We build inspection equipment and sell it through dealers to boatyards, dam owners and fish farms. We need a tethered underwater inspection vehicle with a camera, for one person to launch by hand.

1. Volume is 1,000 vehicles a year.
2. It works at 200 m in fresh and sea water, IP68, and passes a proof test at 3 MPa.
3. It weighs no more than 6.5 kg with batteries. With its tether unplugged it fits a case well of 480 x 380 x 260 mm.
4. It moves and turns in every direction, and can look straight up or down while it holds its place. It reaches 1 m/s ahead.
5. It runs for 2.5 hours of slow inspection.
6. Batteries are changed by wet hands at the waterside, without tools and without opening the electronics. Each stays below 100 Wh for air travel and stays locked under a 50 N pull. The vehicle can come home on one.
7. It sends live 4K video, lit by at least 8,000 lumens, with a scale in the picture for judging cracks.
8. In murky water it reports the distance ahead and its speed over the bottom.
9. It takes our 4.5 mm, two-core, aramid-braided data tether, 200 m long, whose four-pin wet plug has an M14 x 1 nut. A snagged vehicle is hauled with 1 kN, none of it on the plug.
10. Underneath it carries our tools, up to 5 kg and nearly neutral in water, on four M4 screws at 42 x 44 mm. They take 12 V, 2 A.
11. The user can trim it to within 100 g of neutral in fresh or sea water.
12. Dealers change propellers and guards without breaking a pressure seal, and check the seals in a dry workshop.
13. Thrust stops within 2 s of the pilot's command or a lost link.

The designer's answer:

## What the water and the pilot ask

At 200 m the water presses with 2 MPa, and the proof test asks for 3 MPa. A body 343 mm wide and 230 mm high, taken as a full rectangle with a drag coefficient of 1, drags ½ × 1,000 × 1² × 0.079 = 39 N at 1 m/s. The tether adds to that, so I want more than 50 N ahead. The other hard load is 1 kN on the tether's anchor.

## Keep the sealed space small and round

| Layout | Result |
|---|---|
| Sealed moulded body | To stay at 30 MPa, a flat plastic panel 100 mm wide needs a wall of √(2 × 100² / (2 × 30)) = 18 mm. Out. |
| One tube with the batteries inside | Every battery change opens the electronics. Out. |
| Tube for electronics, separate sealed packs, flooded shells | Chosen |

The tube has a 100 mm bore and a 2.5 mm wall. Hoop stress at proof is 3 × 52.5 / 2.5 = 63 MPa. Buckling is estimated near 9 MPa over the 192 mm between the caps' spigots. Four outside rails take every blind screw hole, so none of these thins the wall. Water pushes the caps home on two radial O-rings each. The shells bear no pressure, mainly knocks and the weight of packs and sonars, so they are 2.2 mm thick; the stress round the packs' rails is still to be worked out.

## Six fixed thrusters

Six independent motions need at least six fixed thrusters. Eight would bring smoother control, but the middle unit ends 304 mm behind the nose and the rear duct begins at 329 mm. That gap can't take another duct of 84 mm, and two more units would add an estimated 0.45 kg to a vehicle with no mass to spare.

The middle pair points aft, toed 18°, and gives 2 × 30 × cos 18° = 57 N ahead at a standstill. At 1 m/s the same ideal power gives 1,000 × 0.00322 × 3.16 × (3.16 − 1) = 22 N a thruster, or 42 N ahead, short of the 50 N I want. The front and rear pairs stand nearly upright; the front leans 26° inward and the rear 25° outward. For a sideways move, front and rear work against each other in roll while their side forces add: 4 × 30 × 0.42 = 50 N at most. The middle pair holds the heading meanwhile. If both leaned the same way, cancelling the roll would cancel the side force too.

The whole vehicle aims the camera, which saves a tilting joint.

## One thruster, six times

A dry motor needs a shaft seal that holds 2 MPa, six times over. A flooded outrunner with a coated stator needs none.

- **Need:** 30 N through the 3,220 mm² between hub and duct means a 3.05 m/s jet. Ideal power is ½ × 30 × 3.05 = 46 W, or 0.10 N m at 4,500 rpm.
- **Motor:** 0.20 N m rated and 0.35 N m peak, direct drive. The propeller and duct must reach about 49% of ideal, which is to be tested.
- **Bearings:** a 4 mm shaft runs in two water-lubricated plain bushes. Thrust on a flange is 30 N / 58 mm² = 0.5 MPa; wear is to be tested.
- **Structure:** the thrust acts 64 mm from the foot's screws, which is 1.9 N m. Feet stand on 5 mm aluminium frames and brackets, never on the shells.

The propeller clears its duct by about 1 mm. Three guard screws and two propeller screws free it.

## Packs that slide off by hand

Four 21700 cells of 3.6 V and 4.8 Ah give 69 Wh a pack, under the air limit, and 138 Wh in all. Each pack hangs by two studs in keyhole rails and slides 24 mm onto five pins. Two opposed latches hold it until they are pinched together; a sideways knock that opens one shuts the other. The studs sit 3 mm off the middle, so a reversed pack misses its keyholes. Contacts stay dead until the pack finds the vehicle.

## Seeing and measuring

The camera window is 8 mm glass that lies on metal and spans only the 25 mm lens recess. Two lamps toe out 24° and hold four emitters of 2,500 lm. Two lasers 108 mm apart give the scale. A bar on top carries three ranging transducers; a four-beam Doppler log hangs under the belly.

## Hauling by the tether

A sling takes the pull to an eye on the rear cap, and the tether runs slack to its plug. At the anchor's 18 mm root, 1,000 × 66 / 573 = 115 MPa; where it has tapered to 15.2 mm, 42 mm from the eye, 1,000 × 42 / 345 = 122 MPa. If the flange tips about its edge and one M4 screw holds it alone, that screw carries 1,000 × 72 / 32 = 2.3 kN. 6061-T6 yields at about 240 MPa, and an M4 screw of class A4-70 at 450 × 8.78 = 3.95 kN.

## Materials and processes at 1,000 a year

| Pieces | Material | Process, and what it asks |
|---|---|---|
| Shells, fascia, spine cover, reflectors | PC-ABS | Injection moulding; draft, side holes drilled in a jig |
| Ducts, motor bases, propellers, guards, latches, contact cups | PA6-GF30 | Injection moulding; 6,000 thrusters a year repay the tools |
| Motor cones | PC | Injection moulding |
| Hull tube, pack cases | 6061-T6 | Extruded, then machined at the seals |
| Caps, anchor | 6061-T6 | Turned, drilled; the anchor's eye milled flat |
| Camera case, lamp bodies, pack ends | 6061-T6 | Milled |
| Frames, brackets | 5052-H32 | Laser-cut, bent; thruster holes made after bending |
| Shafts, barbs | Stainless 316 | Turned |
| Rails | Stainless 316 | Laser-cut |
| Sonar housings | PVC | Milled or turned |
| Floats | Rigid closed-cell foam | Moulded, or cut from sheet |

Bought parts include motors, bushes, cells, camera, glass, transducers, wet connectors and penetrators. Two zinc anodes protect the hull.

## Leads, assembly and service

Each wet lead is one round water-blocked cable, bonded into a penetrator or a plug. Battery, bar and log leads have plugs, so both shells come off.

Thrusters, lamps, packs and sonars are built first. The boards go on a tray on the rear cap, the thrusters' leads are plugged in, the tube slides over the boards, and the nose closes it. A vacuum test through the top vent follows, with the card hatch screwed in for it; the hatch comes off again for the lower shell. Then come the front thrusters, lower shell, rear thrusters and upper shell. The middle thrusters enter from the sides.

## Check against the brief

1. **Volume:** the processes suit 1,000 a year; assembly hours and suppliers' capacity aren't worked out yet.
2. **Depth, IP68:** to be tested. The lamp glasses (about 71 MPa at proof, 0.52 × 3 × 27² / 4²) and the flat-sided packs are the least certain. The packs' broad walls were sized for 2 MPa: before release they must be calculated at 3 MPa, and thickened if they fail.
3. **Mass:** missed, at an estimated 7.5 kg. The 1 kg over is more than four thrusters weigh: will you accept it, or what may we leave out? **Case:** met, at 430 x 343 x 230 mm.
4. **Motion:** six independent motions, met by geometry. 1 m/s isn't shown, since 42 N leaves only 3 N above the drag for the tether: it needs a stronger drive or less drag. Holding a view straight up or down is to be tested.
5. **Run time:** missed at 8,000 lm, where the lamps alone take 0.8 × 72 = 58 W; with less light, to be tested. It allows 138 / 2.5 = 55 W on average, and the lamps alone take 72 W at full, so they must be dimmed. Is that acceptable? More cells are no way out: the boards take four in series, and eight would make a pack of 2 × 69 = 138 Wh, over the air limit.
6. **Batteries:** met for tool-free change and 69 Wh; the 50 N lock is to be tested. One pack gives 18 A; the middle pair's 15 A and the electronics' 1 A leave 2 A, so the lamps (5 A at full) must be dimmed on the way home, which is to be tested.
7. **Picture:** 10,000 lm at the emitters and live 4K, to be tested through glass and tether; the scale is two laser spots 108 mm apart, whose beams have yet to be proved parallel.
8. **Sonar:** to be tested.
9. **Tether:** fit met, with four pins and M14 x 1 on the socket; 1 kN met by calculation at the anchor, while the bought grip and sling are to be pull-tested.
10. **Tools:** screw pattern met, with its threads 58 + 6 = 64 mm under the camera's axis, level with the belly's surface; 5 kg hung level in air puts 12 N on each screw. On end it is more: how deep do your tools hang? We need that to check the saddles' M3 screws. The 12 V, 2 A supply is to be tested.
11. **Trim:** to be tested. Plates weigh 18 g in water; ten more for the sea give 180 g against the 188 g needed.
12. **Dealer service:** met for propellers and guards, and for all seals but those of the test holes' own closures, of the wet plugs and of the packs' contacts, which are checked by eye. The vent tests the hull and camera case, and the hole of a pack's relief valve tests all of the pack but that valve's own seal. Lamps and sonars would have no way in for a test, so each of these four housings has an M8 plug of 1.5 g that makes room for the tester's hose. The bar's is reached from behind; for the lamps and the log the shells come off. A failed motor also means opening the hull, because its lead is bonded in.
13. **Stop:** set to act on the pilot's lock button, and 1 s after link loss; both to be tested.

Two further trade-offs remain. Six thrusters at rated current want 44 A and the packs give 36 A, so the controller throttles them. With 16 ribs the lattice guard would leave gaps of 13 mm at its foot, which a small finger can enter. It has 32 ribs of 1.8 mm, which narrow each gap to (13 − 1.8) / 2 = 5.6 mm; the thrust this costs is to be tested.

The release of the model that follows waits for your answers on mass, light and the depth of your tools.

design.py (build123d, millimetres) builds the pieces and their assembly, and ends with product, the parts list, where each made piece names the folder of its shop programs. Its other words: bodies: what moves as one, the first standing still; joins: how the copies of a body hold; joints: a tree, each at 0 in the pose drawn; stops: copies that meet at the end of a range; springs: their two ends; order: each copy with the way it comes from, and how far; show: about six seconds of the product at work; yearly: how many are made in a year; spec: the ratings, loads, sizes and flows of such a product; drives: what moves each axis; tools: tool points with their payload; balances: it walks, flies, swims or balances; harnesses: wires and cables with their ends, holds and runs, cut to length. Part 1 of 4:

FILE: design.py
"""Tethered underwater inspection vehicle: six ducted thrusters round a sealed hull, under free-flooding shells."""
import math
from bisect import bisect
from collections import namedtuple
from functools import cache
from itertools import accumulate

from build123d import *


# The vehicle's frame: origin on the camera's axis at the nose, y aft, z up.
HOVER = 114  # the camera's axis above the floor
SIDES = (1, -1)
UP, DOWN, FORE, AFT = (0, 0, 1), (0, 0, -1), (0, -1, 0), (0, 1, 0)
PITCH = {2: 0.4, 2.5: 0.45, 3: 0.5, 4: 0.7, 6: 1}  # ISO 261 coarse
CLEAR = {2: 2.4, 2.2: 2.5, 2.5: 2.9, 2.9: 3.3, 3: 3.4, 4: 4.5}  # ISO 273 medium
PILOT = {2.2: 1.8, 2.9: 2.4}  # thread-forming screws in plastics
DRAFT, WASHER_T = 1, 0.5

# Skin. Rows: y, half width, fullness, height of the back, of the shoulder, depth of the keel, of the bilge
SKIN = [(-4, 103, 9, 26, 25, 34, 26), (22, 113, 9, 34, 27, 41, 28), (52, 125, 8, 43, 29, 49, 32), (80, 135, 6, 55, 31, 57, 37), (112, 131, 4.5, 66, 38, 64, 44),
        (170, 106, 3, 75, 56, 64, 58), (223, 95, 3, 77, 70, 64, 66), (285, 95, 3, 75, 72, 64, 66), (348, 78, 2.6, 68, 66, 64, 62)]
TAIL_Y, HUMP_W, WALL = 418, 132, 2.2
NOSE_R, FASCIA_T, SEAM = 200, 3, 0.2
SCOOP_TURN = 29
SCOOP_RIM = (126, 122, 51, 46)  # centre and half axes of the front thrusters' scoops at the parting
SCOOP_FAR = {1: (118, 125, 64, 51), -1: (127, 122, 54, 49)}  # and 80 above or below it
RIDGE = [(44, 86, 33, 46), (105, 100, 32, 60), (160, 106, 29, 78), (195, 105, 27, 78), (240, 91, 20, 68), (292, 68, 12, 50)]  # y, crest, half widths at crest and foot
RIDGE_FOOT, RIDGE_FRONT = 30, 52
SPINE_R, SPINE_CREST, SPINE_T = 560, (186, 105), 2.2  # the spine's arch: radius, y and z of its crest
SPINE_Y, SPINE_W = (54, 192), 58
FITTING_Y, DISH_D, DISH_FLOOR_D, DISH_DEPTH, FITTING_D = (78, 162), 40, 30, 6, 26
RIM_SCREWS = [(s * x, y) for x, y in ((114, 66), (86, 186), (80, 304), (26, 398)) for s in SIDES]
BACK_SCREW_Y, KEEL_SCREW_Y, KEEL_SCREW_X = (124, 300), (152, 295), 11
KEEL_SCREWS = [(s * KEEL_SCREW_X, y) for y in KEEL_SCREW_Y for s in SIDES]
SADDLE_Y, SADDLE, SADDLE_T, TOOL_X = (273, 317), (52, 11, 3), 6, 21  # the tools' mount: four M4 on 42 x 44
TRIM_WELLS, TRIM, TRIM_T = ((46, -38), (364, -53)), (56, 24, 4), 2  # y and z of each well's floor; a plate weighs 18 g in water
PLINTH, PLINTH_FLARE = (84, 42, 15), [(0, 0), (4, 1.8), (8, 5.3), (12, 10), (16.5, 16)]  # depth under the sonar bar, and growth
LINE_W, LINE_DEPTH, BELLY_PANEL, FLANK_PANEL, FASCIA_END = 0.8, 0.5, (34, 140, 404), (51, 176, 24, 62), (88, 26.5)
RISER_Y, SOCKET_Y, HATCH_Y, PORT_Y, PORT_DISH_D = 222, 318, 190, 240, 44
FLOAT_Z, BACK_FLOAT_Y, CHIN_FLOAT_Y, SLAB_T, FLANK_X = 21, (36, 333), (36, 100), 15, 71
BILGE_Z, BILGE_X, BILGE_Y, TAIL_FLOAT_Y = -17, 28, (152, 282), (363, 385)

# Thrusters. Their frame: origin in the middle of the duct, z toward the motor cone, x toward the foot
FRONT_AT, FRONT_CANT, FRONT_LEAN, FRONT_CLOCK = (125, 122, 8), -26, 14, 10
MID_AT, MID_TOE, MID_CLOCK = (126, 223, 62), 18, 35
REAR_AT, REAR_CANT, REAR_LEAN = (110, 372, -46), 25, 8
DUCT_R, DUCT_BORE, DUCT_LIP, DUCT_THROAT, DUCT_CROWN, DUCT_TOP = 42, 37.5, -24, -12, 6, 25.5
DUCT_END_R, DUCT_MOUTH, RIM_T = 40, 37.9, 1.5
FOOT_REACH, FOOT_W, FOOT_T, FOOT_SCREW_R, FOOT_PITCH, GUSSET_T = 70, 27, 4, 64, 7, 2.6
FOOT_SCREWS = [(FOOT_SCREW_R, k * FOOT_PITCH) for k in (-1, 0, 1)]
STRUT_ANGLES, STRUT_TOP, STRUT_SCREW_Z, STRUT_SCREW_R = (45, 135, 225, 315), 24, 20.5, 40.6
GUARD_ANGLES, GUARD_SCREW_R, GUARD_Z, GUARD_T, GUARD_TIP = (60, 180, 300), 35, -20, 2.5, -48
NACELLE_R, NACELLE_FOOT, NACELLE_TOP, DECK_T, CONE_FOOT, CONE_TOP = 19.5, 12, 58, 2.5, 61, 84
CONE_SCREW_R, CONE_SEAT, LATTICE_RIBS = 11.5, 46, 32
CONE_VENT_D, CONE_VENT_Z = 4, 77
TUBE_END, STATOR_TOP, STATOR_D, STATOR_BORE, ROTOR_D, ROTOR_BORE = -3, 10, 28, 10, 34.8, 32
BUSH_D, BUSH_BORE, BUSH_L, BUSH_FLANGE_D, BUSH_FLANGE_T, END_PLAY = 5.5, 4.04, 6, 9.5, 0.75, 0.2
SHAFT_D, PLATE_Z, COLLAR_D, COLLAR_L, LEAD_Z = 4, -11, 10, 6, 16
COLLAR_Z = STRUT_TOP + DECK_T + BUSH_FLANGE_T + END_PLAY
PROP_R, PROP_PITCH, PROP_Z, PROP_FLOOR, PROP_SCREW_R, BLADES = 36.6, 62, -1, 2, 9, 3
BLADE = [(14, 20, 3), (26, 33, 2.2), (38, 36, 1.6)]  # radius, width seen along the shaft, thickness

# Pressure hull
HULL_BORE, HULL_WALL, HULL_Y, HULL_L = 100, 2.5, 116, 220
BACK_R, BACK_W, KEEL_R, KEEL_W, SIDE_R, SIDE_W = 60, 24, 58, 30, 61, 9  # the rails leave more than the wall under every blind hole
RELIEF_R, RELIEF_Z = 57, (-18, -30)  # turned out of the rails, for the front thrusters' feet
CAP_R, CAP_T, SPIGOT_L, CAP_DISH_R, CAP_BOSS = 58, 8, 14, 45, 7
HULL_CORD, GLAND_DEPTH, GLAND_W, GLAND_Z = 2.62, 2.05, 3.15, (-11.8, -17.4)  # ISO 3601 radial glands
CAP_SCREWS = [(54, 0), (-54, 0), (9, 53.5), (-9, 53.5), (9, -53.5), (-9, -53.5)]  # the first four also hold a frame
FRONT_FACE, REAR_FACE = HULL_Y - CAP_T, HULL_Y + HULL_L + CAP_T
ENTRY_R = 36.5  # the penetrators' circle; their angles are seen from the front
FRONT_ENTRY = {"right lamp": 0, "left lamp": 180, "bar": 62, "log": 270}
REAR_ENTRY = {"front right": 45, "front left": 135, "middle right": 75, "middle left": 105, "rear right": 15, "rear left": 165}
PACK_ENTRY, DEPTH_ANGLE = (290, 250), 335
GLAND_HEAD, GLAND_THREAD = 10, 5
FRAME_T, FRAME_BEND_R, FRAME_IN, FRAME_OUT, FRAME_TAB_W, FRAME_TAB_R = 5, 6.5, 48, 59.5, 18, 60.5
ARM_BEND_R, ARM_TAB_W, ARM_SCREW_Y, ARM_END = 7.5, 14, (224, 231, 238), 242.5  # the middle thrusters' brackets
CLIP_Y, CLIP_RISE, ANODE_Y, ANODE_D, ANODE_T = (185, 278, 312), 11.5, 256, 15, 6
ANCHOR_END, ANCHOR_D, ANCHOR_TIP_D, ANCHOR_FLANGE_D, ANCHOR_FLANGE_T, ANCHOR_SCREW_R, ANCHOR_PILOT_D = 430, 18, 14, 36, 6, 14, 10
EYE_Y, EYE_D, EYE_T, SLING_D, SLING_R, SLING_L = 423, 6, 6, 2.5, 4.9, 20
TETHER_D, TETHER_LEAN = 4.5, 34
GRIP_D, GRIP_L, GRIP_AT, GRIP_LUG_T = 10, 38, (-11, 0, 12), 6
SMALL_CORD, SMALL_GLAND_W, SMALL_GLAND_DEPTH = 1.5, 2, 1.15  # ISO 3601
RISER_D, KNOB_Z, KNOB_D, KNOB_H, VENT_THREAD, VENT_SEAL_D = 16, 97.5, 18, 18, 8, 11
HATCH_D, HATCH_THREAD, HATCH_SEAL_D, HATCH_NECK_D, HATCH_BORE, CARD_END = 46, 20, 23, 28, 16, -68

# Boards and their tray
TRAY_T, TRAY_Z, TRAY_W, TRAY_Y, TRAY_SCREWS = 2, 4, 89, (178, 287), [(9, -7), (-9, -7)]
BOARD_T, BOARD_Y, BOARD_L = 1.6, 220, 130
MOTOR_BOARD_W, POWER_BOARD_W, MAIN_BOARD_W = 43, 84, 70
STACK_X, STACK_Y, PAD_T, PAD_SQUEEZE, UPPER_POST, LOWER_POST = 22.5, 32, 1.5, 0.5, 8, 16
SKID_PAD, POWER_PAD, POWER_PAD_Y = (100, 7), (60, 18), 9
BRIDGE_Y, PHASE_PLUG_Y, INLET_X, CONTROL_X = (-11.5, 16.5, 52), 6.4, -4, 13.5  # on a motor board
PACK_PLUG_X, PEG_D, LAMP_PLUG_X, LINK_X, TOOL_PLUG_X = 12, 3, (34.5, -10.5), (-30.5, -23), 30  # sockets of the power board
MAIN_PLUG_X = {"right": 27.5, "left": -23, "camera": -9.5, "bar": 14, "log": 3, "tether": 24, "depth": 0}
BAR_LINK_X, BAR_PADS = -2, [(-29, 4), (5, -6.2), (29, 4), (47, 5), (-47, 5)]
LOG_LINK_Y, LOG_PADS = -3, [(13.3, 13.3), (-13.3, 13.3), (-13.3, -13.3), (13.3, -13.3)]
LOG_BOARD_D, SONAR_HOLE_X, SONAR_SPACER, BAR_BOARD, BAR_BOARD_HOLE_X = 51, 15, 4, (108, 21), 38

# Camera and lamps
BEZEL_W, BEZEL_H, BEZEL_R, BEZEL_RIM, BEZEL_DEPTH, BEZEL_EAR_T = 68, 40, 7, 4, 10.5, 3.5
WINDOW_T, WINDOW_INSET, SEAL_INSET, CASE_Y = 8, 2, 4.5, 12
CUSHION_T, CUSHION_GAP, CAMERA_KEY_D, CAMERA_KEY_R = 0.5, 0.4, 2.5, 10.6
CASE_W, CASE_H, CASE_T, NECK_D, NECK_BORE, NECK_COLLAR_D, NECK_SCREW_R = 86, 48, 13, 37, 32, 50, 19.8
CASE_L, LENS_D, LENS_RING_D, LENS_RING_T, LENS_WALL, LENS_PITCH = FRONT_FACE - CASE_Y, 20, 24.6, 3, 8, 0.75
BEZEL_SCREWS = [(s * 38.5, k * 8) for s in SIDES for k in SIDES]
FASCIA_SCREWS = [(s * 38, k * 19) for s in SIDES for k in SIDES]
BRACKET_SCREWS = [(s * 30, k * 7) for s in SIDES for k in SIDES]
LAMP_TOE, LAMP_SUNK, LAMP_W, LAMP_H = 24, 11, 48, 29
LAMP_BODY, LAMP_T, LAMP_POCKET, LAMP_GLASS_T, LAMP_FRAME_T, LAMP_LIP = (60, 40, 11), 14, 7.7, 4, 5.5, 8
LAMP_SCREWS = [(s * 24.5, k * 15) for s in SIDES for k in SIDES]
LAMP_ENTRY_X, LED_PITCH, BRACKET_T, LAMP_BOARD_T = -14, 8, 2, 0.8
LAMP_AIR_X = 20  # holes in the lamp's board, through which a seal test reaches both sides of it

# Forward sonar bar and Doppler log
BAR_W, BAR_H, BAR_DEPTH, BAR_FACE_R, BAR_Y, BAR_Z, BAR_LID_T = 134, 43, 37, 140, 47, 65, 4
BAR_POCKET, BAR_BOLT_X, BAR_BOLT_Z, LASER_X, LASER_SEAT, BAR_PORT_X = (116, 25, 14), 20, 18, 54, 23, -50  # the test port lies beside the ridge
BAR_LID_SCREWS = [(x, k * 18) for x in (-44, 0, 44) for k in SIDES]
FACE_D, FACE_BORE, FACE_L, FACE_PITCH, FACE_RISE, FACE_DROP, FACE_PROUD = 28, 23, 7, 30, 6, 14, 1
LOG_Y, LOG_PAD_Z, LOG_LID_T, LOG_D, LOG_NECK_D, LOG_APEX, LOG_H = 100, -66, 4, 90, 72, 48, 42
LOG_BORE, LOG_BORE_DEPTH, LOG_SCREW_R, LOG_BEAM, LOG_FACE_R, LOG_ENTRY_Y, LOG_ROOM_D, LOG_ROOM_Z = 54, 23, 31, 22.5, 27, -17, 73, -12

# Batteries. Their frame: origin on the pack's tail face, z toward its nose, y toward the hull
PACK_X, PACK_Y, PACK_Z, PACK_ROLL = 71, 262, -61, 24
PACK_W, PACK_H, PACK_R, PACK_L, PACK_NOSE_L, PACK_NOSE_R = 57, 48, 20, 208, 15, 12
PACK_BORE, PACK_HOLLOW = (53, 41, 16), (44, 30, 11.5)  # the broad walls are thicker, to bear 2 MPa
PACK_TAIL_T, PACK_SPIGOT, PACK_PLAY, PACK_SCREW_AT, PACK_SEAL_AT = 5, 12, 0.05, 3.5, 9
PACK_LAND, PACK_MOUTH, PACK_MOUTH_L = 0.4, 0.8, 6  # milled out of the bore: the seal's land, and a wider mouth that takes it past the screw holes
PACK_CORD, PACK_GLAND_W, PACK_GLAND_DEPTH = 2, 2.65, 1.6  # ISO 3601
VALVE_D, VALVE_H, VALVE_THREAD = 10, 3, 6
STUD_X, STUD_Z, STUD_D, STUD_HEAD_D = 3, (58, 152), 5, 9  # off the middle, so that a pack the wrong way round misses its keyholes
PACK_TRAVEL, RAIL_W, RAIL_T, RAIL_PLAY = 24, 18, 2, 0.3
RAIL_SCREW_Z, BAY_Y = (-9, 35), (31, 304)
RAIL_L = RAIL_SCREW_Z[1] - RAIL_SCREW_Z[0] + 11
SEAT_Y = PACK_H / 2 + RAIL_PLAY + RAIL_T  # the floor of the seats in which rails and cup lie
CELL_D, CELL_BAY, CELL_L, CELL_X, CELL_Y, CELL_Z, TAB_T, TAB_W, HOLDER_AT = 21.3, 21.7, 70.5, 11, 3, (30, 106), 0.3, 8, (12, 56)  # IEC 21700
CELL_BUTTON, SPACER_T, SPACER_W, SPACER_WEB, SPACER_CORNER_R, SPACER_LEAD_IN, SPACER_END_PLAY = 0.4, 3, 24, 7.5, 1.3, 0.5, 0.15
PACK_BOARD_Y, PACK_BOARD_W = -9, 45
PACK_CASE_L = PACK_L - PACK_NOSE_L - PACK_TAIL_T
PACK_BOARD_L = PACK_CASE_L - 2 * PACK_SPIGOT - 0.4
TAB_SLOT, TAB_Z = (TAB_W + 1, 1), [z + end for z in CELL_Z for end in (-TAB_T, CELL_L)]
TAB_PLACES = [(s * CELL_X, z + end - PACK_TAIL_T - PACK_CASE_L / 2) for s in SIDES for z in CELL_Z  # on the pack's board: the longest cell's tabs lie on the slots' outer walls
              for end in (TAB_SLOT[1] / 2 - TAB_T, CELL_L + TAB_T - TAB_SLOT[1] / 2)]
PIN_D, PIN_X, PIN_Y, PIN_L, SLEEVE_D, SLEEVE_L = 3, (-15, -7.5, 0, 7.5, 15), -8, 15, 5, 8
SOCKET_BLOCK, SOCKET_FLANGE, PIN_CORD, PIN_SEAL_Z = (38, 9), 1.5, 1, -2.5
POT_H, POT_WALL, PACK_CABLE, PACK_LEAD_Y, PACK_LEAD_RISE = 15, 1.6, 7.5, 6, 35
CUP_L, CUP_WALL, CUP_RECESS, CARRIER_T, CUP_SCREWS = 38, 2.5, 6, 3, [(6, -14), (-6, -14)]
LATCH_Y, LATCH_H, LATCH_T, LATCH_TRAVEL, LATCH_PLAY, LATCH_SHOULDER, LATCH_STEM = 7, 12, 2.5, 2.5, 0.2, 22, 7
PADDLE_X, PADDLE_L, PADDLE_H, FACE_SCREW_Y = 33, 18, 9, 18.2
BARB_X, BARB_D, BARB_NECK_D = 13.5, 6, 2.5
SPRING_L, SPRING_D, SPRING_WIRE, SPRING_SET = 16, 5, 0.6, 4.5  # 6 N at rest, 13 N with both paddles pinched


# ---------------------------------------------------------------- features that many pieces share
Drill = namedtuple("Drill", "at along d depth tap pitch sink", defaults=(0, 0, 0))
Flap = namedtuple("Flap", "at heading width angle leaf")  # where a bend begins, the way it points, and the flat that follows it
Blank = namedtuple("Blank", "t r base flaps")


def polar(r, angle):
    return r * math.cos(math.radians(angle)), r * math.sin(math.radians(angle))


def tapped(at, along, size, depth, pitch=None):
    pitch = pitch or PITCH[size]
    return Drill(at, along, round(size - pitch, 2), depth, size, pitch)


def drill(holes):
    mouths = [(h, Plane(h.at, z_dir=h.along)) for h in holes]
    for tools in ([Solid.make_cylinder(h.d / 2, h.depth + 2 * h.pitch + 2, mouth.offset(-2)) for h, mouth in mouths],
                  [Solid.make_cylinder(h.tap / 2, h.depth + 2, mouth.offset(-2)) for h, mouth in mouths if h.tap],
                  [Solid.make_cone(h.sink / 2 + 0.5, 0, h.sink / 2 + 0.5, mouth.offset(-0.5)) for h, mouth in mouths if h.sink]):
        if tools:
            add(tools, mode=Mode.SUBTRACT)


def profile(points, plane=Plane.XZ):
    """A closed outline; a third number is the radius of the arc that arrives at that point, positive if clockwise."""
    with BuildSketch(plane) as sketch:
        with BuildLine():
            for a, b in zip(points, [*points[1:], points[0]]):
                RadiusArc(a[:2], b[:2], b[2]) if len(b) > 2 else Line(a[:2], b[:2])
        make_face()
    return sketch.sketch


def turned(points):
    with BuildPart() as piece:
        revolve(profile(points), Axis.Z)
    return piece.part


def rounded(w, h, r, grow=0, at=(0, 0), plane=Plane.XY):
    with BuildSketch(plane) as sketch:
        with Locations(at):
            SlotOverall(w + 2 * grow, h + 2 * grow) if r >= h / 2 else RectangleRounded(w + 2 * grow, h + 2 * grow, r + grow)
    return sketch.sketch


def disc(d, at=(0, 0)):
    return Sketch([Face(Wire.make_circle(d / 2, Plane((*at, 0))))])


def level(z):
    return Plane.XY.offset(z)


def post(x, y, z0, z1, d, draft=DRAFT):
    """A round boss or core pin: d across at z0, wider toward z1."""
    h = abs(z1 - z0)
    return Solid.make_cone(d / 2, d / 2 + h * math.tan(math.radians(draft)), h, Plane((x, y, z0), z_dir=(0, 0, z1 - z0)))


def wedge(x, y, z0, z1, w, l, r=1, draft=DRAFT, turn=0):
    """A rib, window or notch: w by l at z0, wider toward z1."""
    grow = abs(z1 - z0) * math.tan(math.radians(draft))
    return Solid.make_loft([(Pos(x, y, z) * Rot(Z=turn) * rounded(w + 2 * g, l + 2 * g, r)).wire() for z, g in ((z0, 0), (z1, grow))], ruled=True)


def groove(outline, w, depth):
    """An O-ring's groove in the face z = 0; outline(grow) is its middle line."""
    extrude(outline(w / 2) - outline(-w / 2), depth, both=True, mode=Mode.SUBTRACT)


def flap_plane(blank, flap):
    """The underside of a flap after its bend."""
    z = blank.t + blank.r if flap.angle > 0 else -blank.r
    return Plane(Pos(*flap.at, z) * Rot(Z=flap.heading) * Rot(Y=-flap.angle) * Pos(Z=-z))


def fold(blank):
    extrude(blank.base, blank.t, dir=UP)
    for flap in blank.flaps:
        root = Pos(*flap.at) * Rot(Z=flap.heading)
        z = blank.t + blank.r if flap.angle > 0 else -blank.r
        edge = Face.make_rect(flap.width, blank.t, Plane.YZ).moved(root * Pos(Z=blank.t / 2))
        revolve(edge, Axis((*flap.at, z), (*polar(1, flap.heading - math.copysign(90, flap.angle)), 0)), abs(flap.angle))
        extrude(flap_plane(blank, flap) * flap.leaf, blank.t, dir=flap_plane(blank, flap).z_dir)


def pierced(sketch, holes):
    with BuildSketch() as flat:
        add(sketch)
        for x, y, d in holes:
            with Locations((x, y)):
                Circle(d / 2, mode=Mode.SUBTRACT)
    return flat.sketch


# ---------------------------------------------------------------- where the sub-assemblies lie
def spot(place, x=0, y=0, z=0):
    return (place * Pos(x, y, z)).position


def way(place, x=0, y=0, z=1):
    return spot(place, x, y, z) - place.position


def seat(at, up):
    return Plane(at, z_dir=up).location


def facing_fore(y, z=0):
    return Pos(0, y, z) * Rot(X=90)


def upright_thruster(s, at, cant, lean, clock=0):
    return Pos(s * at[0], *at[1:]) * Rot(Y=s * cant) * Rot(X=lean) * Rot(Z=90 + s * (90 - clock))


FLIP, TO_HULL = Rot(X=180), Rot(X=-90)
FRONTS = [upright_thruster(s, FRONT_AT, FRONT_CANT, FRONT_LEAN, FRONT_CLOCK) for s in SIDES]
MIDS = [Pos(s * MID_AT[0], *MID_AT[1:]) * Rot(Z=s * MID_TOE) * Rot(X=-90) * Rot(Z=90 + s * (90 - MID_CLOCK)) for s in SIDES]
REARS = [upright_thruster(s, REAR_AT, REAR_CANT, REAR_LEAN) for s in SIDES]
THRUSTERS = FRONTS + MIDS + REARS
FRONT_CAP, REAR_CAP = facing_fore(FRONT_FACE), facing_fore(REAR_FACE) * Rot(Y=180)
TUBE, CASE, BAR = facing_fore(HULL_Y), facing_fore(CASE_Y), facing_fore(BAR_Y, BAR_Z)
FRONT_FRAME, REAR_FRAME = FRONT_CAP, facing_fore(REAR_FACE + FRAME_T)
LAMPS = [Pos(0, NOSE_R) * Rot(Z=s * LAMP_TOE) * facing_fore(LAMP_SUNK - NOSE_R) * Rot(Z=90 - 90 * s) for s in SIDES]
LOG = Pos(0, LOG_Y, LOG_PAD_Z - LOG_LID_T)
PACKS = [Pos(s * PACK_X, PACK_Y, PACK_Z) * Rot(Y=-s * PACK_ROLL) * Rot(X=90) for s in SIDES]
BAR_FACES = [Pos(Z=BAR_DEPTH - BAR_FACE_R) * Rot(Y=k * math.degrees(math.asin(FACE_PITCH / BAR_FACE_R))) * Pos(Z=BAR_FACE_R) * Rot(X=-FACE_RISE if k else FACE_DROP) * Pos(Z=FACE_PROUD - FACE_L) for k in (-1, 0, 1)]
LOG_FACETS = [Pos(Z=-LOG_APEX) * Rot(Z=a) * Rot(Y=180 - LOG_BEAM) for a in STRUT_ANGLES]
LOG_FACES = [facet * Pos(-LOG_FACE_R, 0, FACE_PROUD - FACE_L) for facet in LOG_FACETS]
TRIMS = [Pos(0, y, z) * FLIP for y, z in TRIM_WELLS]
PACK_LEAD = Pos(0, PACK_LEAD_Y, -CUP_RECESS - CARRIER_T - POT_H) * Rot(X=PACK_LEAD_RISE)  # where the cable leaves the potting, toward -z
BAR_ENTRY_X = polar(ENTRY_R, FRONT_ENTRY["bar"])[0]


# ---------------------------------------------------------------- skin
def faired(column, y):
    """A column of SKIN at y, on a curve that passes through the rows and never overshoots them."""
    ys, vs = [r[0] for r in SKIN], [r[column] for r in SKIN]
    rates = [(b - a) / (q - p) for a, b, p, q in zip(vs, vs[1:], ys, ys[1:])]
    slopes = [rates[0], *(2 * p * q / (p + q) if p * q > 0 else 0 for p, q in zip(rates, rates[1:])), rates[-1]]
    if y >= ys[-1]:
        return vs[-1] + slopes[-1] * (y - ys[-1])
    k = max(bisect(ys, y) - 1, 0)
    h = ys[k + 1] - ys[k]
    t = (y - ys[k]) / h
    return (1 + 2 * t) * (1 - t) ** 2 * vs[k] + t * (1 - t) ** 2 * h * slopes[k] + t * t * (3 - 2 * t) * vs[k + 1] + t * t * (t - 1) * h * slopes[k + 1]


def arch(y, side, wall=0, closing=1, past=0):
    """The skin's section above (side 1) or below (-1) the parting: rounded shoulders with a hump between them."""
    w, crown, shoulder = ((faired(c, y) - wall * math.hypot(1, faired(c, y + 0.5) - faired(c, y - 0.5))) * closing for c in (1, 4 - side, 5 - side))
    full, spread, lean, steps = faired(2, y), faired(1, y) / HUMP_W, 0.05 / closing, 20

    def across(turn):
        u = math.copysign(abs(math.cos(turn)) ** (2 / full), math.cos(turn))
        z = math.sin(turn) * (past + shoulder + (crown - shoulder) * math.cos(math.pi / 2 * min(abs(u) * spread, 1)) ** 2)
        return u * (w - lean * z), side * (z - past)

    fine = [across(math.acos(math.copysign(abs(c) ** (full / 2), c))) for c in (math.cos(k * math.pi / 400) for k in range(401))]
    run = [0, *accumulate(map(math.dist, fine, fine[1:]))]
    spots = [(bisect(run, s := run[-1] * k / steps) - 1, s) for k in range(1, steps)]
    points = [fine[0], *([p + (q - p) * (s - run[i]) / (run[i + 1] - run[i]) for p, q in zip(fine[i], fine[i + 1])] for i, s in spots), fine[-1]]
    ways = [Vector(-lean, 0, k * side).normalized() * (run[-1] / steps) for k in SIDES]
    return Edge.make_spline([Vector(x, y, z) for x, z in points], ways, parameters=list(range(steps + 1)), scale=False)


@cache
def skin(side, wall=0):
    """Half of the body, or of the room at that depth under its skin; it reaches a little past the parting."""
    first, last = SKIN[0][0], SKIN[-1][0]
    stations = [(first - wall + (last - first + wall) * k / 22, 1) for k in range(23)]
    stations += [(last + (TAIL_Y - wall - last) * math.sin(a), math.cos(a)) for a in (math.radians(11.5 * k) for k in range(1, 8))]
    arches = [arch(y, side, wall, closing, 0.3 + wall / 4) for y, closing in stations]
    return Solid.make_loft([Wire([a, Edge.make_line(a @ 1, a @ 0)]) for a in arches])


def scoops(side, wall=0):
    near, far = SCOOP_RIM, SCOOP_FAR[side]
    return [Solid.make_loft([Wire([Edge.make_ellipse(a + wall, b + wall)]).moved(Pos(s * x, y, z) * Rot(Z=90 - s * (90 - SCOOP_TURN)))
                             for z, (x, y, a, b) in ((-2 * side, near), (80 * side, far))], ruled=True) for s in SIDES]


def spine_arch(depth=0):
    return Solid.make_cylinder(SPINE_R - depth, 200, Plane((-100, SPINE_CREST[0], SPINE_CREST[1] - SPINE_R), x_dir=DOWN, z_dir=(1, 0, 0)))


def spine_z(y):
    return SPINE_CREST[1] - SPINE_R + math.sqrt(SPINE_R ** 2 - (y - SPINE_CREST[0]) ** 2)


def dishes(depth=0):
    """The round recesses for the spine's fittings, at that depth under the cover's face."""
    flare, r = (DISH_D - DISH_FLOOR_D) / 2 / DISH_DEPTH, DISH_FLOOR_D / 2 + 0.5 * depth
    return [Solid.make_cone(r, r + flare * (10 + depth), 10 + depth, Plane((0, y, spine_z(y) - DISH_DEPTH - depth))) for y in FITTING_Y]


def ridge(wall=0):
    with BuildPart() as hump:
        for y, crest, top, foot in RIDGE:
            with BuildSketch(Plane.XZ.offset(-y)) as section:
                a, b = foot - 1.25 * wall, top - 0.55 * wall
                Polygon((-a, RIDGE_FOOT), (a, RIDGE_FOOT), (b, crest - 1.05 * wall), (-b, crest - 1.05 * wall), align=None)
                fillet(section.vertices().group_by(Axis.Y)[-1], 8 - wall)
        loft()
        add(spine_arch(SPINE_T + wall), mode=Mode.INTERSECT)
        split(bisect_by=Plane((0, RIDGE_FRONT + wall, BAR_Z), z_dir=(0, *polar(1, -DRAFT))))
    return hump.part


def bays(wall=0):
    """The packs' cradles in the belly, which open downward and keep the packs from rolling."""
    grow = RAIL_PLAY + wall
    centres = [spot(PACKS[0], k * (PACK_W / 2 - PACK_R), PACK_H / 2 - PACK_R) for k in (-1, 1)]
    on = lambda c, a: (c.X + polar(PACK_R + grow, a)[0], c.Z + polar(PACK_R + grow, a)[1])
    inner, outer = on(centres[0], 175), on(centres[1], 20)
    outline = [(inner[0] - 40 * math.tan(math.radians(5)), inner[1] - 40), inner, (*on(centres[0], 90 + PACK_ROLL), PACK_R + grow),
               on(centres[1], 90 + PACK_ROLL), (*outer, PACK_R + grow), (outer[0] + 50 * math.tan(math.radians(20)), outer[1] - 50)]
    with BuildPart() as bay:
        extrude(profile(outline), BAY_Y[1] + 40, dir=AFT)
        ends = [(BAY_Y[0] - 1.1 * wall + 4, -20), (BAY_Y[1] + 1.1 * wall - 4, -20), (BAY_Y[1] + 1.1 * wall + 24, -100), (BAY_Y[0] - 1.1 * wall - 24, -100)]
        extrude(profile(ends, Plane.YZ), 200, both=True, mode=Mode.INTERSECT)
        mirror(about=Plane.YZ)
    return bay.solids()


def bay_seats(wall=0):
    """Let the rails in flush, and the pad of each contact cup."""
    floors = [*((STUD_X, z + sum(RAIL_SCREW_Z) / 2, RAIL_W, RAIL_L, 4) for z in STUD_Z), (0, -9.5, 19.5, 19, 0.5)]
    return [Solid.make_loft([(pack * Pos(x, SEAT_Y + wall - drop, z) * TO_HULL * rounded(w, l, r, 0.3 + 0.6 * (wall + drop))).wire() for drop in (0, 5)], ruled=True)
            for pack in PACKS for x, z, w, l, r in floors]


def plinth(wall=0):
    """Carries the sonar bar, and blends into the skin."""
    return Solid.make_loft([rounded(*PLINTH, grow - 0.7 * wall, (0, BAR_Y - 5), level(BAR_Z - BAR_H / 2 - depth - wall)).wire() for depth, grow in PLINTH_FLARE])


def port_dish(wall=0):
    return Solid.make_cone(11.5, PORT_DISH_D - 11.5, 7, Plane((0, PORT_Y, wall - WALL - KEEL_R - 0.3), z_dir=DOWN))


def panel_lines(side, outlines, *under):
    """Shallow grooves in the skin, along outlines seen from above or below."""
    lines = [Solid.extrude(face.moved(Pos(Z=side * 25)), (0, 0, side * 90)) for outline in outlines for face in outline.faces()]
    return [line.cut(*under) for line in lines]


@cache
def back(wall=0):
    """The upper shell's outer form, or the room at that depth under it."""
    with BuildPart() as form:
        add(skin(1, wall))
        add(ridge(wall))
        add(plinth(wall))
        add(scoops(1, wall), mode=Mode.SUBTRACT)
        add(dishes(SPINE_T + wall), mode=Mode.SUBTRACT)
        add([post(0, y, BACK_R + WALL - wall, 120, 7 + 1.6 * wall) for y in BACK_SCREW_Y], mode=Mode.SUBTRACT)
    return form.part


@cache
def belly(wall=0):
    """The lower shell's outer form, or the room at that depth under it."""
    with BuildPart() as form:
        add(skin(-1, wall))
        add(post(0, LOG_Y, LOG_PAD_Z + wall, -30, LOG_NECK_D + 1 - 2 * wall))
        add(scoops(-1, wall), mode=Mode.SUBTRACT)
        add(bays(wall), mode=Mode.SUBTRACT)
        add(bay_seats(wall), mode=Mode.SUBTRACT)
        add([port_dish(wall), *(wedge(0, y, z + wall, -80, TRIM[0] + 0.6 + 2 * wall, TRIM[1] + 0.6 + 2 * wall, TRIM[2] + wall) for y, z in TRIM_WELLS)], mode=Mode.SUBTRACT)
        add([post(x, y, wall - KEEL_R - WALL, -80, 7 + 1.6 * wall) for x, y in KEEL_SCREWS], mode=Mode.SUBTRACT)
        add([post(x, y, 1.5 * wall - WALL, -80, 6.2 + 1.4 * wall, 0.6) for x, y in RIM_SCREWS], mode=Mode.SUBTRACT)
    return form.part


def behind_fascia(side):
    r = NOSE_R - FASCIA_T - SEAM
    return Solid.make_cone(r, r - 1.3, 120, Plane((0, NOSE_R, 0), x_dir=AFT, z_dir=(0, 0, side))).fuse(Solid.make_box(300, 300, 120, Plane((-150, NOSE_R, 60 * side - 60))))


def notches(side):
    """Open toward the parting: for the thrusters' feet and leads, and for the tether anchor."""
    cuts = [wedge(0, TAIL_Y, side * (ANCHOR_TIP_D / 2 + 0.5), -2 * side, ANCHOR_TIP_D + 1, 14, draft=3)]
    for s in SIDES:
        cuts.append(wedge(s * 79, 124.5, 20 if side > 0 else -20, -2 * side, 24, 47, draft=3))
        cuts.append(wedge(s * 68, REAR_AT[1] - 1, 6 if side > 0 else -26, -2 * side, 34, 35, draft=3))
        cuts.append(wedge(s * 24, 13.8, side * (ARM_TAB_W / 2 + 0.6), -2 * side, 24, 39, draft=3).moved(mid_frame(s)))
    return cuts


def mid_frame(s):
    """On the parting, under the bearing face of a middle thruster's foot: x to the right, y along the duct."""
    at = spot(MIDS[s < 0], FOOT_SCREW_R, 0, DUCT_CROWN)
    return Pos(at.X, at.Y) * Rot(Z=s * MID_TOE)


def mid_windows():
    return [wedge(s * 14, 6.9, 60, -8, 30, 26.8, draft=0.5).moved(mid_frame(s)) for s in SIDES]


def back_holes():
    vents = [post(x, y, 40, 80, 3.5) for x in (-14, -7, 0, 7, 14) for y in (366, 373, 380)]
    return [post(0, RISER_Y, 88, 110, KNOB_D + 0.6), post(0, SOCKET_Y, 62, 90, 22), *(post(0, y, BACK_R - 1, BACK_R + 4, CLEAR[3]) for y in BACK_SCREW_Y), *vents]


def belly_holes():
    cuts = [post(0, HATCH_Y, -55, -75, HATCH_NECK_D + 1), post(0, PORT_Y, -55, -75, 20), *(post(0, LOG_Y + k * LOG_ENTRY_Y, -60, -75, 16) for k in SIDES)]  # the last two for the log's cable and test plug
    cuts += [post(x, y, 1 - KEEL_R, -KEEL_R - 4, CLEAR[3]) for x, y in KEEL_SCREWS]
    cuts += [post(x, y, 1, -WALL - 1, CLEAR[2.9]) for x, y in RIM_SCREWS]
    cuts += [wedge(0, y, -56, -70, SADDLE[0] + 0.6, SADDLE[1] + 0.6, SADDLE[2]) for y in SADDLE_Y]
    cuts += [Solid.make_cylinder(2.5, 10, Plane((0, y, z - 1))) for y, z in TRIM_WELLS]
    cuts += [wedge(6 * k, 388, -38, -70, 3, 12) for k in range(-3, 4)]  # drain slots
    cuts += [post(8 * k, 26, -33, -55, 4) for k in range(-2, 3)]
    for s, pack in zip(SIDES, PACKS):
        cuts.append(wedge(s * 60, 302, -26, -70, 22, 34, 8))  # the pack lead's plug passes here
        for z in STUD_Z:
            at = spot(pack, STUD_X, SEAT_Y + WALL / 2, z + PACK_TRAVEL / 2)
            cuts.append(wedge(at.X, at.Y, at.Z + 6, at.Z - 6, STUD_HEAD_D + 0.4, PACK_TRAVEL + STUD_HEAD_D + 0.1, 3))
    return cuts


UPPER_SHELL_HOLES = [Drill((BAR_ENTRY_X, RIDGE_FRONT, BAR_Z), AFT, 16, 9)]
LOWER_SHELL_HOLES = [*(Drill(spot(p, STUD_X, SEAT_Y, z + dz), way(p, 0, 1, 0), CLEAR[3], 5) for p in PACKS for z in STUD_Z for dz in RAIL_SCREW_Z),
                     *(Drill(spot(p, x, SEAT_Y, z), way(p, 0, 1, 0), CLEAR[2.9], 5) for p in PACKS for x, z in CUP_SCREWS),
                     *(Drill(spot(LOG, *polar(LOG_SCREW_R, a), LOG_LID_T), UP, CLEAR[3], 4) for a in STRUT_ANGLES)]


def insert_z(y):
    return spine_z(y) - DISH_DEPTH - SPINE_T


def make_upper_shell(holes=UPPER_SHELL_HOLES):
    with BuildPart() as inner:  # rim bosses
        add([post(x, y, 0, 70, 5.6, 0.6) for x, y in RIM_SCREWS])
        add(skin(1, WALL / 2), mode=Mode.INTERSECT)
    with BuildPart() as shell:
        add(back())
        add([post(s * BAR_BOLT_X, BAR_Y - BAR_BOLT_Z, BAR_Z - BAR_H / 2, 25, 9) for s in SIDES])
        add(back(WALL), mode=Mode.SUBTRACT)
        add(behind_fascia(1), mode=Mode.INTERSECT)
        add(inner.part)
        add([post(0, y, insert_z(y) - 9, insert_z(y) - 1, 9) for y in FITTING_Y])
        add([*notches(1), *mid_windows(), *back_holes()], mode=Mode.SUBTRACT)
        add([post(x, y, 16, -1, PILOT[2.9] - 0.2, 0.5) for x, y in RIM_SCREWS], mode=Mode.SUBTRACT)
        with Locations(INSERTS):
            Cylinder(2.5, 14, mode=Mode.SUBTRACT)
        x, y, w, l = FLANK_PANEL
        panels = [rounded(w, l, 4, LINE_W, (s * x, y)) - rounded(w, l, 4, 0, (s * x, y)) for s in SIDES]
        add(panel_lines(1, panels, skin(1, LINE_DEPTH), ridge(LINE_DEPTH)), mode=Mode.SUBTRACT)
        drill(holes)
    return shell.part


INSERTS = [*(Pos(s * BAR_BOLT_X, BAR_Y - BAR_BOLT_Z, BAR_Z - BAR_H / 2) for s in SIDES), *(Pos(0, y, insert_z(y)) for y in FITTING_Y)]


def make_lower_shell(holes=LOWER_SHELL_HOLES):
    with BuildPart() as shell:
        add(belly())
        add(belly(WALL), mode=Mode.SUBTRACT)
        add(behind_fascia(-1), mode=Mode.INTERSECT)
        add([post(0, y, z + 6, z + 1, 9) for y, z in TRIM_WELLS])
        add([*notches(-1), *belly_holes()], mode=Mode.SUBTRACT)
        x, y0, y1 = BELLY_PANEL
        lines = [*(rounded(LINE_W, y1 - y0, 0.2, at=(s * x, (y0 + y1) / 2)) for s in SIDES), pierced(disc(HATCH_D + 4 + 2 * LINE_W, (0, HATCH_Y)), [(0, HATCH_Y, HATCH_D + 4)])]
        add(panel_lines(-1, lines, skin(-1, LINE_DEPTH)), mode=Mode.SUBTRACT)
        drill(holes)
    return shell.part


def float_stock(span, side):
    return wedge(0, sum(span) / 2, side * 120, side * FLOAT_Z, 300, span[1] - span[0] - 3.5)


def tunnel(r, y0, y1):
    """Room for the hull under a float, with draft at its ends."""
    return Solid.make_cylinder(r, 400, Plane((0, 0, 0), x_dir=DOWN, z_dir=AFT)) & wedge(0, (y0 + y1) / 2, 70, 0, 140, y1 - y0)


def back_float_tunnels():
    return [tunnel(HULL_BORE / 2 + HULL_WALL + 0.5, FRONT_FACE, REAR_FACE), tunnel(FRAME_OUT + 1, FRONT_FACE - 8, HULL_Y + 1),
            tunnel(NECK_COLLAR_D / 2 + 0.5, FRONT_FACE - 12, FRONT_FACE), wedge(0, HULL_Y + HULL_L / 2, BACK_R, 40, BACK_W + 1, HULL_L + 4)]


def make_back_float():
    """Fills the upper shell. With the other floats it makes the vehicle neutral in fresh water"""
    with BuildPart() as foam:
        add(back(WALL))
        add(float_stock(BACK_FLOAT_Y, 1), mode=Mode.INTERSECT)
        for cut in back_float_tunnels():
            add(cut, mode=Mode.SUBTRACT)
        add([post(0, RISER_Y, 40, 120, RISER_D + 1), post(0, BACK_SCREW_Y[0], 40, 120, 17), wedge(0, SOCKET_Y, 40, 120, 21, 52, 8),
             *(post(0, y, insert_z(y) - 10, 120, 11) for y in FITTING_Y), wedge(BAR_ENTRY_X, 76, 20, 120, 14, 56, 3)], mode=Mode.SUBTRACT)
        add([wedge(s * 87, 236, 20, 120, 60, 68, 5) for s in SIDES], mode=Mode.SUBTRACT)  # round the middle thrusters' feet and leads
        add([wedge(s * 112, 42, 20, 120, 70, 44, 5) for s in SIDES], mode=Mode.SUBTRACT)  # over the lamps
        add([wedge(x * 1.2, y, 20, 120, 0.4 * abs(x) + 9, 14, 3) for x, y in RIM_SCREWS[:6]], mode=Mode.SUBTRACT)
    return foam.part


def make_chin_float():
    """Under the camera"""
    with BuildPart() as foam:
        add(belly(WALL))
        add(float_stock(CHIN_FLOAT_Y, -1), mode=Mode.INTERSECT)
        add(wedge(0, 70, -120, 0, 190, 200), mode=Mode.INTERSECT)
        add([wedge(-8, LOG_Y, -20, -80, 32, 68, 3), wedge(0, LOG_Y, -20, -80, 34, 9, 3)], mode=Mode.SUBTRACT)  # room for the log's cable and screws, and the camera's collar
        add([post(nut.X, nut.Y, -20, -80, 14) for nut in (spot(p, STUD_X, SEAT_Y + WALL, STUD_Z[1] + RAIL_SCREW_Z[1]) for p in PACKS)], mode=Mode.SUBTRACT)
        add(post(0, TRIM_WELLS[0][0], -20, -80, 10), mode=Mode.SUBTRACT)
        split(bisect_by=level(LOG_PAD_Z + WALL + 2))
    return foam.part


def bilge_tunnel():
    return Solid.make_cylinder(HULL_BORE / 2 + HULL_WALL + 1, TAIL_Y, Plane((0, 0, 0), x_dir=UP, z_dir=AFT))


def make_right_bilge_float():
    """Between the hull and a pack's bay"""
    with BuildPart() as foam:
        add(belly(WALL))
        add(wedge(BILGE_X + 50, sum(BILGE_Y) / 2, -80, BILGE_Z, 100, BILGE_Y[1] - BILGE_Y[0]), mode=Mode.INTERSECT)
        add(bilge_tunnel(), mode=Mode.SUBTRACT)
        x = spot(PACKS[0], 0, SEAT_Y + WALL).X
        add([wedge(x, PACK_Y - STUD_Z[0] - sum(RAIL_SCREW_Z) / 2, -25, -80, RAIL_W + 2, RAIL_L + 7, 3), wedge(x, PACK_Y + 12, -25, -80, 21, 32, 3)], mode=Mode.SUBTRACT)  # over the rail's and the cup's screws
        add(wedge(RIM_SCREWS[2][0] + 9, RIM_SCREWS[2][1], 0, -80, 29, 12, 3), mode=Mode.SUBTRACT)
    return foam.part


def make_left_bilge_float():
    return mirror(make_right_bilge_float(), Plane.YZ)


def anchor_slot():
    return wedge(0, TAIL_Y, ANCHOR_D / 2 + 0.5, -30, ANCHOR_D + 0.5, 140)


def make_tail_float():
    """Astride the tether anchor, inside the loops of the thrusters' leads"""
    fore, step = TAIL_FLOAT_Y
    with BuildPart() as foam:
        add(skin(1, WALL))
        add(wedge(0, step + 20, 70, 0, 88, 38), mode=Mode.INTERSECT)
        add([wedge(0, fore + 13, 30, 0, 40, 25, 3), wedge(0, fore + 22, -20, 0, 40.3, 43.3, 3)])
        add([anchor_slot(), *(wedge(x * 1.7, y + 10, -1, 70, 45, 28, 3) for x, y in RIM_SCREWS[6:])], mode=Mode.SUBTRACT)
    return foam.part


def cheek_blank():
    """Beside the camera's neck, on the side of the lamp's cable that the plug pair leaves free"""
    with BuildSketch() as slab:
        Polygon((20, 37), (42, 37), (47, 47), (70, 47), (100, 60), (103, 70), (84, 78), (71, 95), (20, 95), align=None)
        fillet(slab.vertices(), 3)
    return Blank(SLAB_T, 0, slab.sketch, [])


def flank_blank():
    """Between the hull's cables and the shells, behind the middle thruster's bracket"""
    return Blank(SLAB_T, 0, rounded(42, FLOAT_Z - BILGE_Z - 1, 3, at=(276, (FLOAT_Z + BILGE_Z + 1) / 2)), [])


def make_cheek_float():
    with BuildPart() as foam:
        fold(cheek_blank())
    return foam.part


def make_flank_float():
    with BuildPart() as foam:
        fold(flank_blank())
    return foam.part


def bowed(grow=0, plane=Plane.XY):
    """The bezel's outline, with its bowed ends."""
    with BuildSketch(plane) as sketch:
        Circle(BEZEL_W / 2 + grow)
        Rectangle(2 * BEZEL_W, BEZEL_H + 2 * grow, mode=Mode.INTERSECT)
        fillet(sketch.vertices().filter_by(lambda v: abs(v.Y) > 1), BEZEL_R + grow)
    return sketch.sketch


def lamp_oval(grow=0, plane=Plane.XY):
    return rounded(LAMP_W, LAMP_H, LAMP_H / 2, grow, plane=plane)


def nose_drum(depth):
    return Solid.make_cylinder(NOSE_R - depth, 200, Plane((0, NOSE_R, -100), x_dir=AFT))


def fascia_windows():
    cuts = [Solid.make_loft([bowed(g, Plane(facing_fore(y))).wire() for y, g in ((7, 0.1), (-1, 2.6))], ruled=True)]
    return cuts + [Solid.make_loft([lamp_oval(g, Plane(lamp * Pos(Z=z))).wire() for z, g in ((LAMP_FRAME_T - 0.4, 4), (LAMP_SUNK + 1, 8))], ruled=True) for lamp in LAMPS]


def make_fascia():
    with BuildPart() as fascia:
        add(Solid.make_loft([Wire([arch(y, 1), arch(y, -1)]) for y in range(SKIN[0][0], 61, 16)]))
        add(nose_drum(FASCIA_T), mode=Mode.SUBTRACT)
        for x, z in FASCIA_SCREWS:
            add(post(x, z, 0, 6.8, 5.8).moved(CASE))
        add(nose_drum(0), mode=Mode.INTERSECT)
        add(fascia_windows(), mode=Mode.SUBTRACT)
        x, r = FASCIA_END
        for s in SIDES:  # the line that rounds off each end
            line = profile([(s * x, r), (s * (x + r), 0, s * r), (s * x, -r, s * r), (s * x, -r - LINE_W), (s * (x + r + LINE_W), 0, -s * (r + LINE_W)), (s * x, r + LINE_W, -s * (r + LINE_W))])
            add(Solid.extrude(line.face(), (0, 60, 0)) - nose_drum(LINE_DEPTH), mode=Mode.SUBTRACT)
        with Locations([CASE * Pos(x, z) for x, z in FASCIA_SCREWS]):
            Cylinder(PILOT[2.9] / 2, 12.6, mode=Mode.SUBTRACT)
    return fascia.part


def make_spine_cover():
    with BuildPart() as cover:
        add(wedge(0, sum(SPINE_Y) / 2, 108, 80, SPINE_W - 1, SPINE_Y[1] - SPINE_Y[0] - 1, 14))
        add(spine_arch(SPINE_T), mode=Mode.SUBTRACT)
        add(dishes(SPINE_T))
        add(spine_arch(), mode=Mode.INTERSECT)
        add(dishes(), mode=Mode.SUBTRACT)
        with Locations([(0, y, insert_z(y)) for y in FITTING_Y]):
            Cylinder(CLEAR[4] / 2, 10, mode=Mode.SUBTRACT)
    return cover.part


FITTING = [(0, -8), (1.6, -8), (2, -7.6), (2, -2), (1.5, -2), (1.5, 0), (FITTING_D / 2, 0), (FITTING_D / 2, 2), (FITTING_D / 2 - 4, 4), (0, 4)]
FITTING_HOLES = [Drill((s * 6.5, 0, 4), DOWN, 2.5, 2) for s in SIDES]  # for a pin spanner


def make_spine_fitting():
    with BuildPart() as fitting:
        revolve(profile(FITTING), Axis.Z)
        drill(FITTING_HOLES)
    return fitting.part


# ---------------------------------------------------------------- thruster
DUCT_HOLES = [*(Drill((*polar(STRUT_SCREW_R, a), STRUT_SCREW_Z), (*polar(-1, a), 0), CLEAR[2.2], 5, sink=4.3) for a in STRUT_ANGLES),
              Drill((DUCT_R, 0, LEAD_Z), (-1, 0, 0), 6.5, 8)]

def make_duct(holes=DUCT_HOLES):
    with BuildPart() as foot:
        add(wedge((FOOT_REACH + 30) / 2, 0, DUCT_TOP - 2, DUCT_CROWN, FOOT_REACH - 30.6, FOOT_W - 0.6, 2))
        add(wedge(FOOT_REACH - 15, 0, DUCT_CROWN + FOOT_T, DUCT_TOP, 60, FOOT_W - 2 * GUSSET_T), mode=Mode.SUBTRACT)
        extrude(profile([(DUCT_R + 2, DUCT_TOP - 1), (FOOT_REACH + 1, DUCT_CROWN + FOOT_T + 1), (FOOT_REACH + 1, DUCT_TOP - 1)]), FOOT_W, both=True, mode=Mode.SUBTRACT)
        Cylinder(DUCT_MOUTH + 1, 80, mode=Mode.SUBTRACT)
    with BuildPart() as duct:
        revolve(profile([(DUCT_BORE, DUCT_THROAT), (DUCT_BORE + 0.6, DUCT_LIP + 1), (DUCT_END_R, DUCT_LIP + 0.8, -1), (DUCT_END_R + 0.9, DUCT_LIP + 6, -25), (DUCT_R, DUCT_CROWN, -500),
                         (DUCT_END_R, DUCT_TOP, -110), (DUCT_MOUTH, DUCT_TOP)]), Axis.Z)
        add(foot.part)
        for a in GUARD_ANGLES:
            add(wedge(*polar(GUARD_SCREW_R + 0.9, a), GUARD_Z, DUCT_THROAT, 6.6, 4.8, 2.3, turn=a))
        with Locations([(*polar(GUARD_SCREW_R, a), GUARD_Z) for a in GUARD_ANGLES]):
            Cylinder(PILOT[2.2] / 2, 13, mode=Mode.SUBTRACT)
        add([post(x, y, DUCT_CROWN, DUCT_TOP, CLEAR[3]) for x, y in FOOT_SCREWS], mode=Mode.SUBTRACT)
        drill(holes)
    return duct.part


DUCT_RIM = [(DUCT_MOUTH - 1.1, -1.4), (DUCT_MOUTH - 0.1, -1.4), (DUCT_MOUTH - 0.1, 0), (DUCT_END_R, 0), (DUCT_END_R, RIM_T), (DUCT_MOUTH - 1.1, RIM_T)]


def make_duct_rim():
    return turned(DUCT_RIM)


BASE_HOLES = [Drill((0, 0, TUBE_END), UP, BUSH_D, STRUT_TOP + DECK_T + 2 - TUBE_END), *(Drill((*polar(DUCT_MOUTH - 0.1, a), STRUT_SCREW_Z), (*polar(-1, a), 0), PILOT[2.2], 7.5) for a in STRUT_ANGLES),
              Drill((NACELLE_R, 0, COLLAR_Z + COLLAR_L / 2), (-1, 0, 0), 4, 5)]  # the last lets a key reach the collar


def make_motor_base(holes=BASE_HOLES):
    deck, diaphragm = STRUT_TOP + DECK_T, TUBE_END + 2
    with BuildPart() as base:
        for a in STRUT_ANGLES:
            add(wedge(*polar(26, a), STRUT_TOP - 7, STRUT_TOP, 15.4, 2.2, 0.5, turn=a))
            add(wedge(*polar(34.5, a), STRUT_TOP - 7, STRUT_TOP, 11, 4.2, 1, turn=a))
        add(post(0, 0, DUCT_THROAT, DUCT_TOP, 2 * DUCT_BORE - 0.06, 0.58), mode=Mode.INTERSECT)
        revolve(profile([(0, TUBE_END), (STATOR_BORE / 2 - 0.15, TUBE_END), (STATOR_BORE / 2 - 0.02, STATOR_TOP), (5.8, STATOR_TOP), (6, STRUT_TOP), (NACELLE_R - 2.3, STRUT_TOP),
                         (NACELLE_R - 2.1, NACELLE_FOOT), (NACELLE_R - 0.2, NACELLE_FOOT), (NACELLE_R, STRUT_TOP), (NACELLE_R - 0.35, NACELLE_TOP), (NACELLE_R - 2.1, NACELLE_TOP),
                         (NACELLE_R - 2.45, deck), (BUSH_D / 2 - 0.25, deck), (BUSH_D / 2 - 0.6, diaphragm), (0, diaphragm)]), Axis.Z)
        add([post(0, s * CONE_SCREW_R, CONE_SEAT, deck - 1, 5.6) for s in SIDES])
        add([post(0, s * CONE_SCREW_R, deck + 2, CONE_SEAT, PILOT[2.9] - 0.35, 0.7) for s in SIDES], mode=Mode.SUBTRACT)
        add(wedge(NACELLE_R - 1, 0, LEAD_Z + 4, NACELLE_FOOT - 1, 8, 7, draft=3), mode=Mode.SUBTRACT)  # the leads' way out
        drill(holes)
    return base.part


def cone_form(wall=0):
    foot, r, rise = NACELLE_R - 0.85 * wall, 8 - 0.5 * wall, 1.2  # the tip is a ball's cap
    return turned([(0, CONE_FOOT - wall), (foot, CONE_FOOT - wall), (foot - 0.05, CONE_FOOT + 1 - wall), (r, CONE_TOP - rise - wall, -50), (0, CONE_TOP - wall, -(r * r + rise * rise) / 2 / rise)])


def cone_drain():
    return wedge(1 - NACELLE_R, 0, CONE_FOOT + 0.6, CONE_FOOT - 1, 6, 3, draft=10)


CONE_HOLES = [Drill((0, CONE_SCREW_R, CONE_VENT_Z), FORE, CONE_VENT_D, 2 * CONE_SCREW_R)]  # lets the nacelle's air out into the screw wells


def make_motor_cone(holes=CONE_HOLES):
    with BuildPart() as wells:
        add([post(0, s * CONE_SCREW_R, CONE_SEAT, CONE_TOP, 8.6, 0.6) for s in SIDES])
        add(cone_form(1).fuse(Solid.make_cylinder(NACELLE_R - 2, CONE_FOOT)), mode=Mode.INTERSECT)
    with BuildPart() as cone:
        add(cone_form())
        add(cone_form(2), mode=Mode.SUBTRACT)
        add(wells.part)
        add([post(0, s * CONE_SCREW_R, CONE_SEAT + 2, CONE_TOP, 5.9, 0.6) for s in SIDES], mode=Mode.SUBTRACT)
        with Locations([(0, s * CONE_SCREW_R, CONE_SEAT) for s in SIDES]):
            Cylinder(CLEAR[2.9] / 2, 6, mode=Mode.SUBTRACT)
        add(cone_drain(), mode=Mode.SUBTRACT)
        drill(holes)
    return cone.part


LATTICE_FOOT, LATTICE_HEAD = (DUCT_END_R - 2.2, DUCT_TOP + RIM_T + 1.2), (NACELLE_R, NACELLE_TOP)  # the ribs' inner line


def make_lattice_guard():
    (r0, z0), (r1, z1) = LATTICE_FOOT, LATTICE_HEAD
    slant, foot = Vector(r1 - r0, 0, z1 - z0), DUCT_TOP + RIM_T
    r, z, rise = (r0 + r1) / 2, (z0 + z1) / 2, 0.7 * slant.Z / slant.X
    with BuildPart() as rib:
        extrude(profile([(-0.9, 0), (0.9, 0), (0.65, -1.6), (-0.65, -1.6)], Plane(Vector(r0, 0, z0) - slant * 0.01, x_dir=AFT, z_dir=slant)), slant.length + 1.4, dir=slant)
    with BuildPart() as guard:
        revolve(profile([(DUCT_END_R - 2.8, foot), (DUCT_END_R - 0.2, foot), (DUCT_END_R - 0.4, foot + 2.2), (DUCT_END_R - 2.7, foot + 2.2)]), Axis.Z)
        revolve(profile([(r + 0.7, z + rise + 0.2), (r + 0.65, z + rise + 2.5), (r - 0.65, z - rise + 1.6), (r - 0.7, z - rise + 0.2), (r - 0.55, z + rise + 0.2)]), Axis.Z)
        revolve(profile([(r1 - 2.6, z1), (r1 + 0.1, z1), (r1 + 0.3, z1 + 2 * rise), (r1 + 1.5, z1 + 2 * rise), (r1 + 0.4, CONE_FOOT), (r1 - 2.5, CONE_FOOT)]), Axis.Z)
        with PolarLocations(0, LATTICE_RIBS, 180 / LATTICE_RIBS):
            add(rib.part)
    return guard.part


def spinner(wall=0):
    return turned([(0, GUARD_Z), (0, GUARD_TIP + 2.2 * wall), (0.8, GUARD_TIP + 2.2 * wall), (11 - wall, GUARD_Z, -48)])


def make_ring_guard():
    with BuildPart() as guard:
        with BuildSketch(level(GUARD_Z)):
            for r in (DUCT_BORE - 0.1, 28.5, 20):
                Circle(r)
                Circle(r - 1.8, mode=Mode.SUBTRACT)
            with PolarLocations(GUARD_SCREW_R, 3, GUARD_ANGLES[0]):
                Circle(2.3)
                with Locations((-1, 0)):
                    RectangleRounded(5.6, 6, 2)
            for a in GUARD_ANGLES:
                SlotArc(Edge.make_three_point_arc(polar(9, a + 25), polar(24, a + 55), polar(36.4, a + 65)), 1.6)
        extrude(amount=-GUARD_T)
        add(spinner())
        for a in GUARD_ANGLES:  # fins from the screw pads up the spinner
            add(Solid.make_loft([(Rot(Z=a) * rounded(r - 2, t, 0.3, at=(r / 2 + 1, 0), plane=level(z))).wire() for r, t, z in ((32.4, 2, GUARD_Z), (32, 1.9, GUARD_Z - GUARD_T), (6, 1.3, GUARD_TIP + 11))], ruled=True))
        add(spinner(1.8), mode=Mode.SUBTRACT)
        with Locations([(*polar(GUARD_SCREW_R, a), GUARD_Z) for a in GUARD_ANGLES]):
            Cylinder(CLEAR[2.2] / 2, 8, mode=Mode.SUBTRACT)
    return guard.part


def blade_rise(r, width, hand):
    return hand * width / 2 * PROP_PITCH / (2 * math.pi * r)


def make_propeller(hand=1):
    with BuildPart() as blade:
        sections = []
        for r, width, t in BLADE:
            y, z, e = width / 2, blade_rise(r, width, hand), 0.5
            sections.append(Face(Wire([Edge.make_three_point_arc((r, -y + 0.03, e - z), (r, 0, t / 2), (r, y - 0.03, z + e)), Edge.make_line((r, y - 0.03, z + e), (r, y, z - e)),
                                       Edge.make_three_point_arc((r, y, z - e), (r, 0, -t / 2), (r, -y, -z - e)), Edge.make_line((r, -y, -z - e), (r, -y + 0.03, e - z))])))
        loft(sections)
        Cylinder(PROP_R, 40, rotation=(0, 0, 180), mode=Mode.INTERSECT)
    floor, top = PLATE_Z - PROP_FLOOR, NACELLE_FOOT - 1
    with BuildPart() as propeller:
        revolve(profile([(0, floor), (NACELLE_R - 1.8, floor), (NACELLE_R - 0.3, floor + 1.5, -1.6), (NACELLE_R, PROP_Z), (NACELLE_R - 0.3, top), (0, top)], Plane.XZ.rotated((0, 0, 60))), Axis.Z)
        with Locations((0, 0, PROP_Z)):
            with PolarLocations(0, BLADES):
                add(blade.part)
        add(post(0, 0, PLATE_Z, top + 1, ROTOR_D + 0.1, 0.6), mode=Mode.SUBTRACT)
        with Locations([(s * PROP_SCREW_R, 0, floor) for s in SIDES]):
            Cylinder(CLEAR[3] / 2, 6, mode=Mode.SUBTRACT)
    return propeller.part


def make_right_propeller():
    return make_propeller(1)


def make_left_propeller():
    return make_propeller(-1)


PLATE_T, PLATE_HUB = 5, TUBE_END - BUSH_FLANGE_T - END_PLAY - PLATE_Z
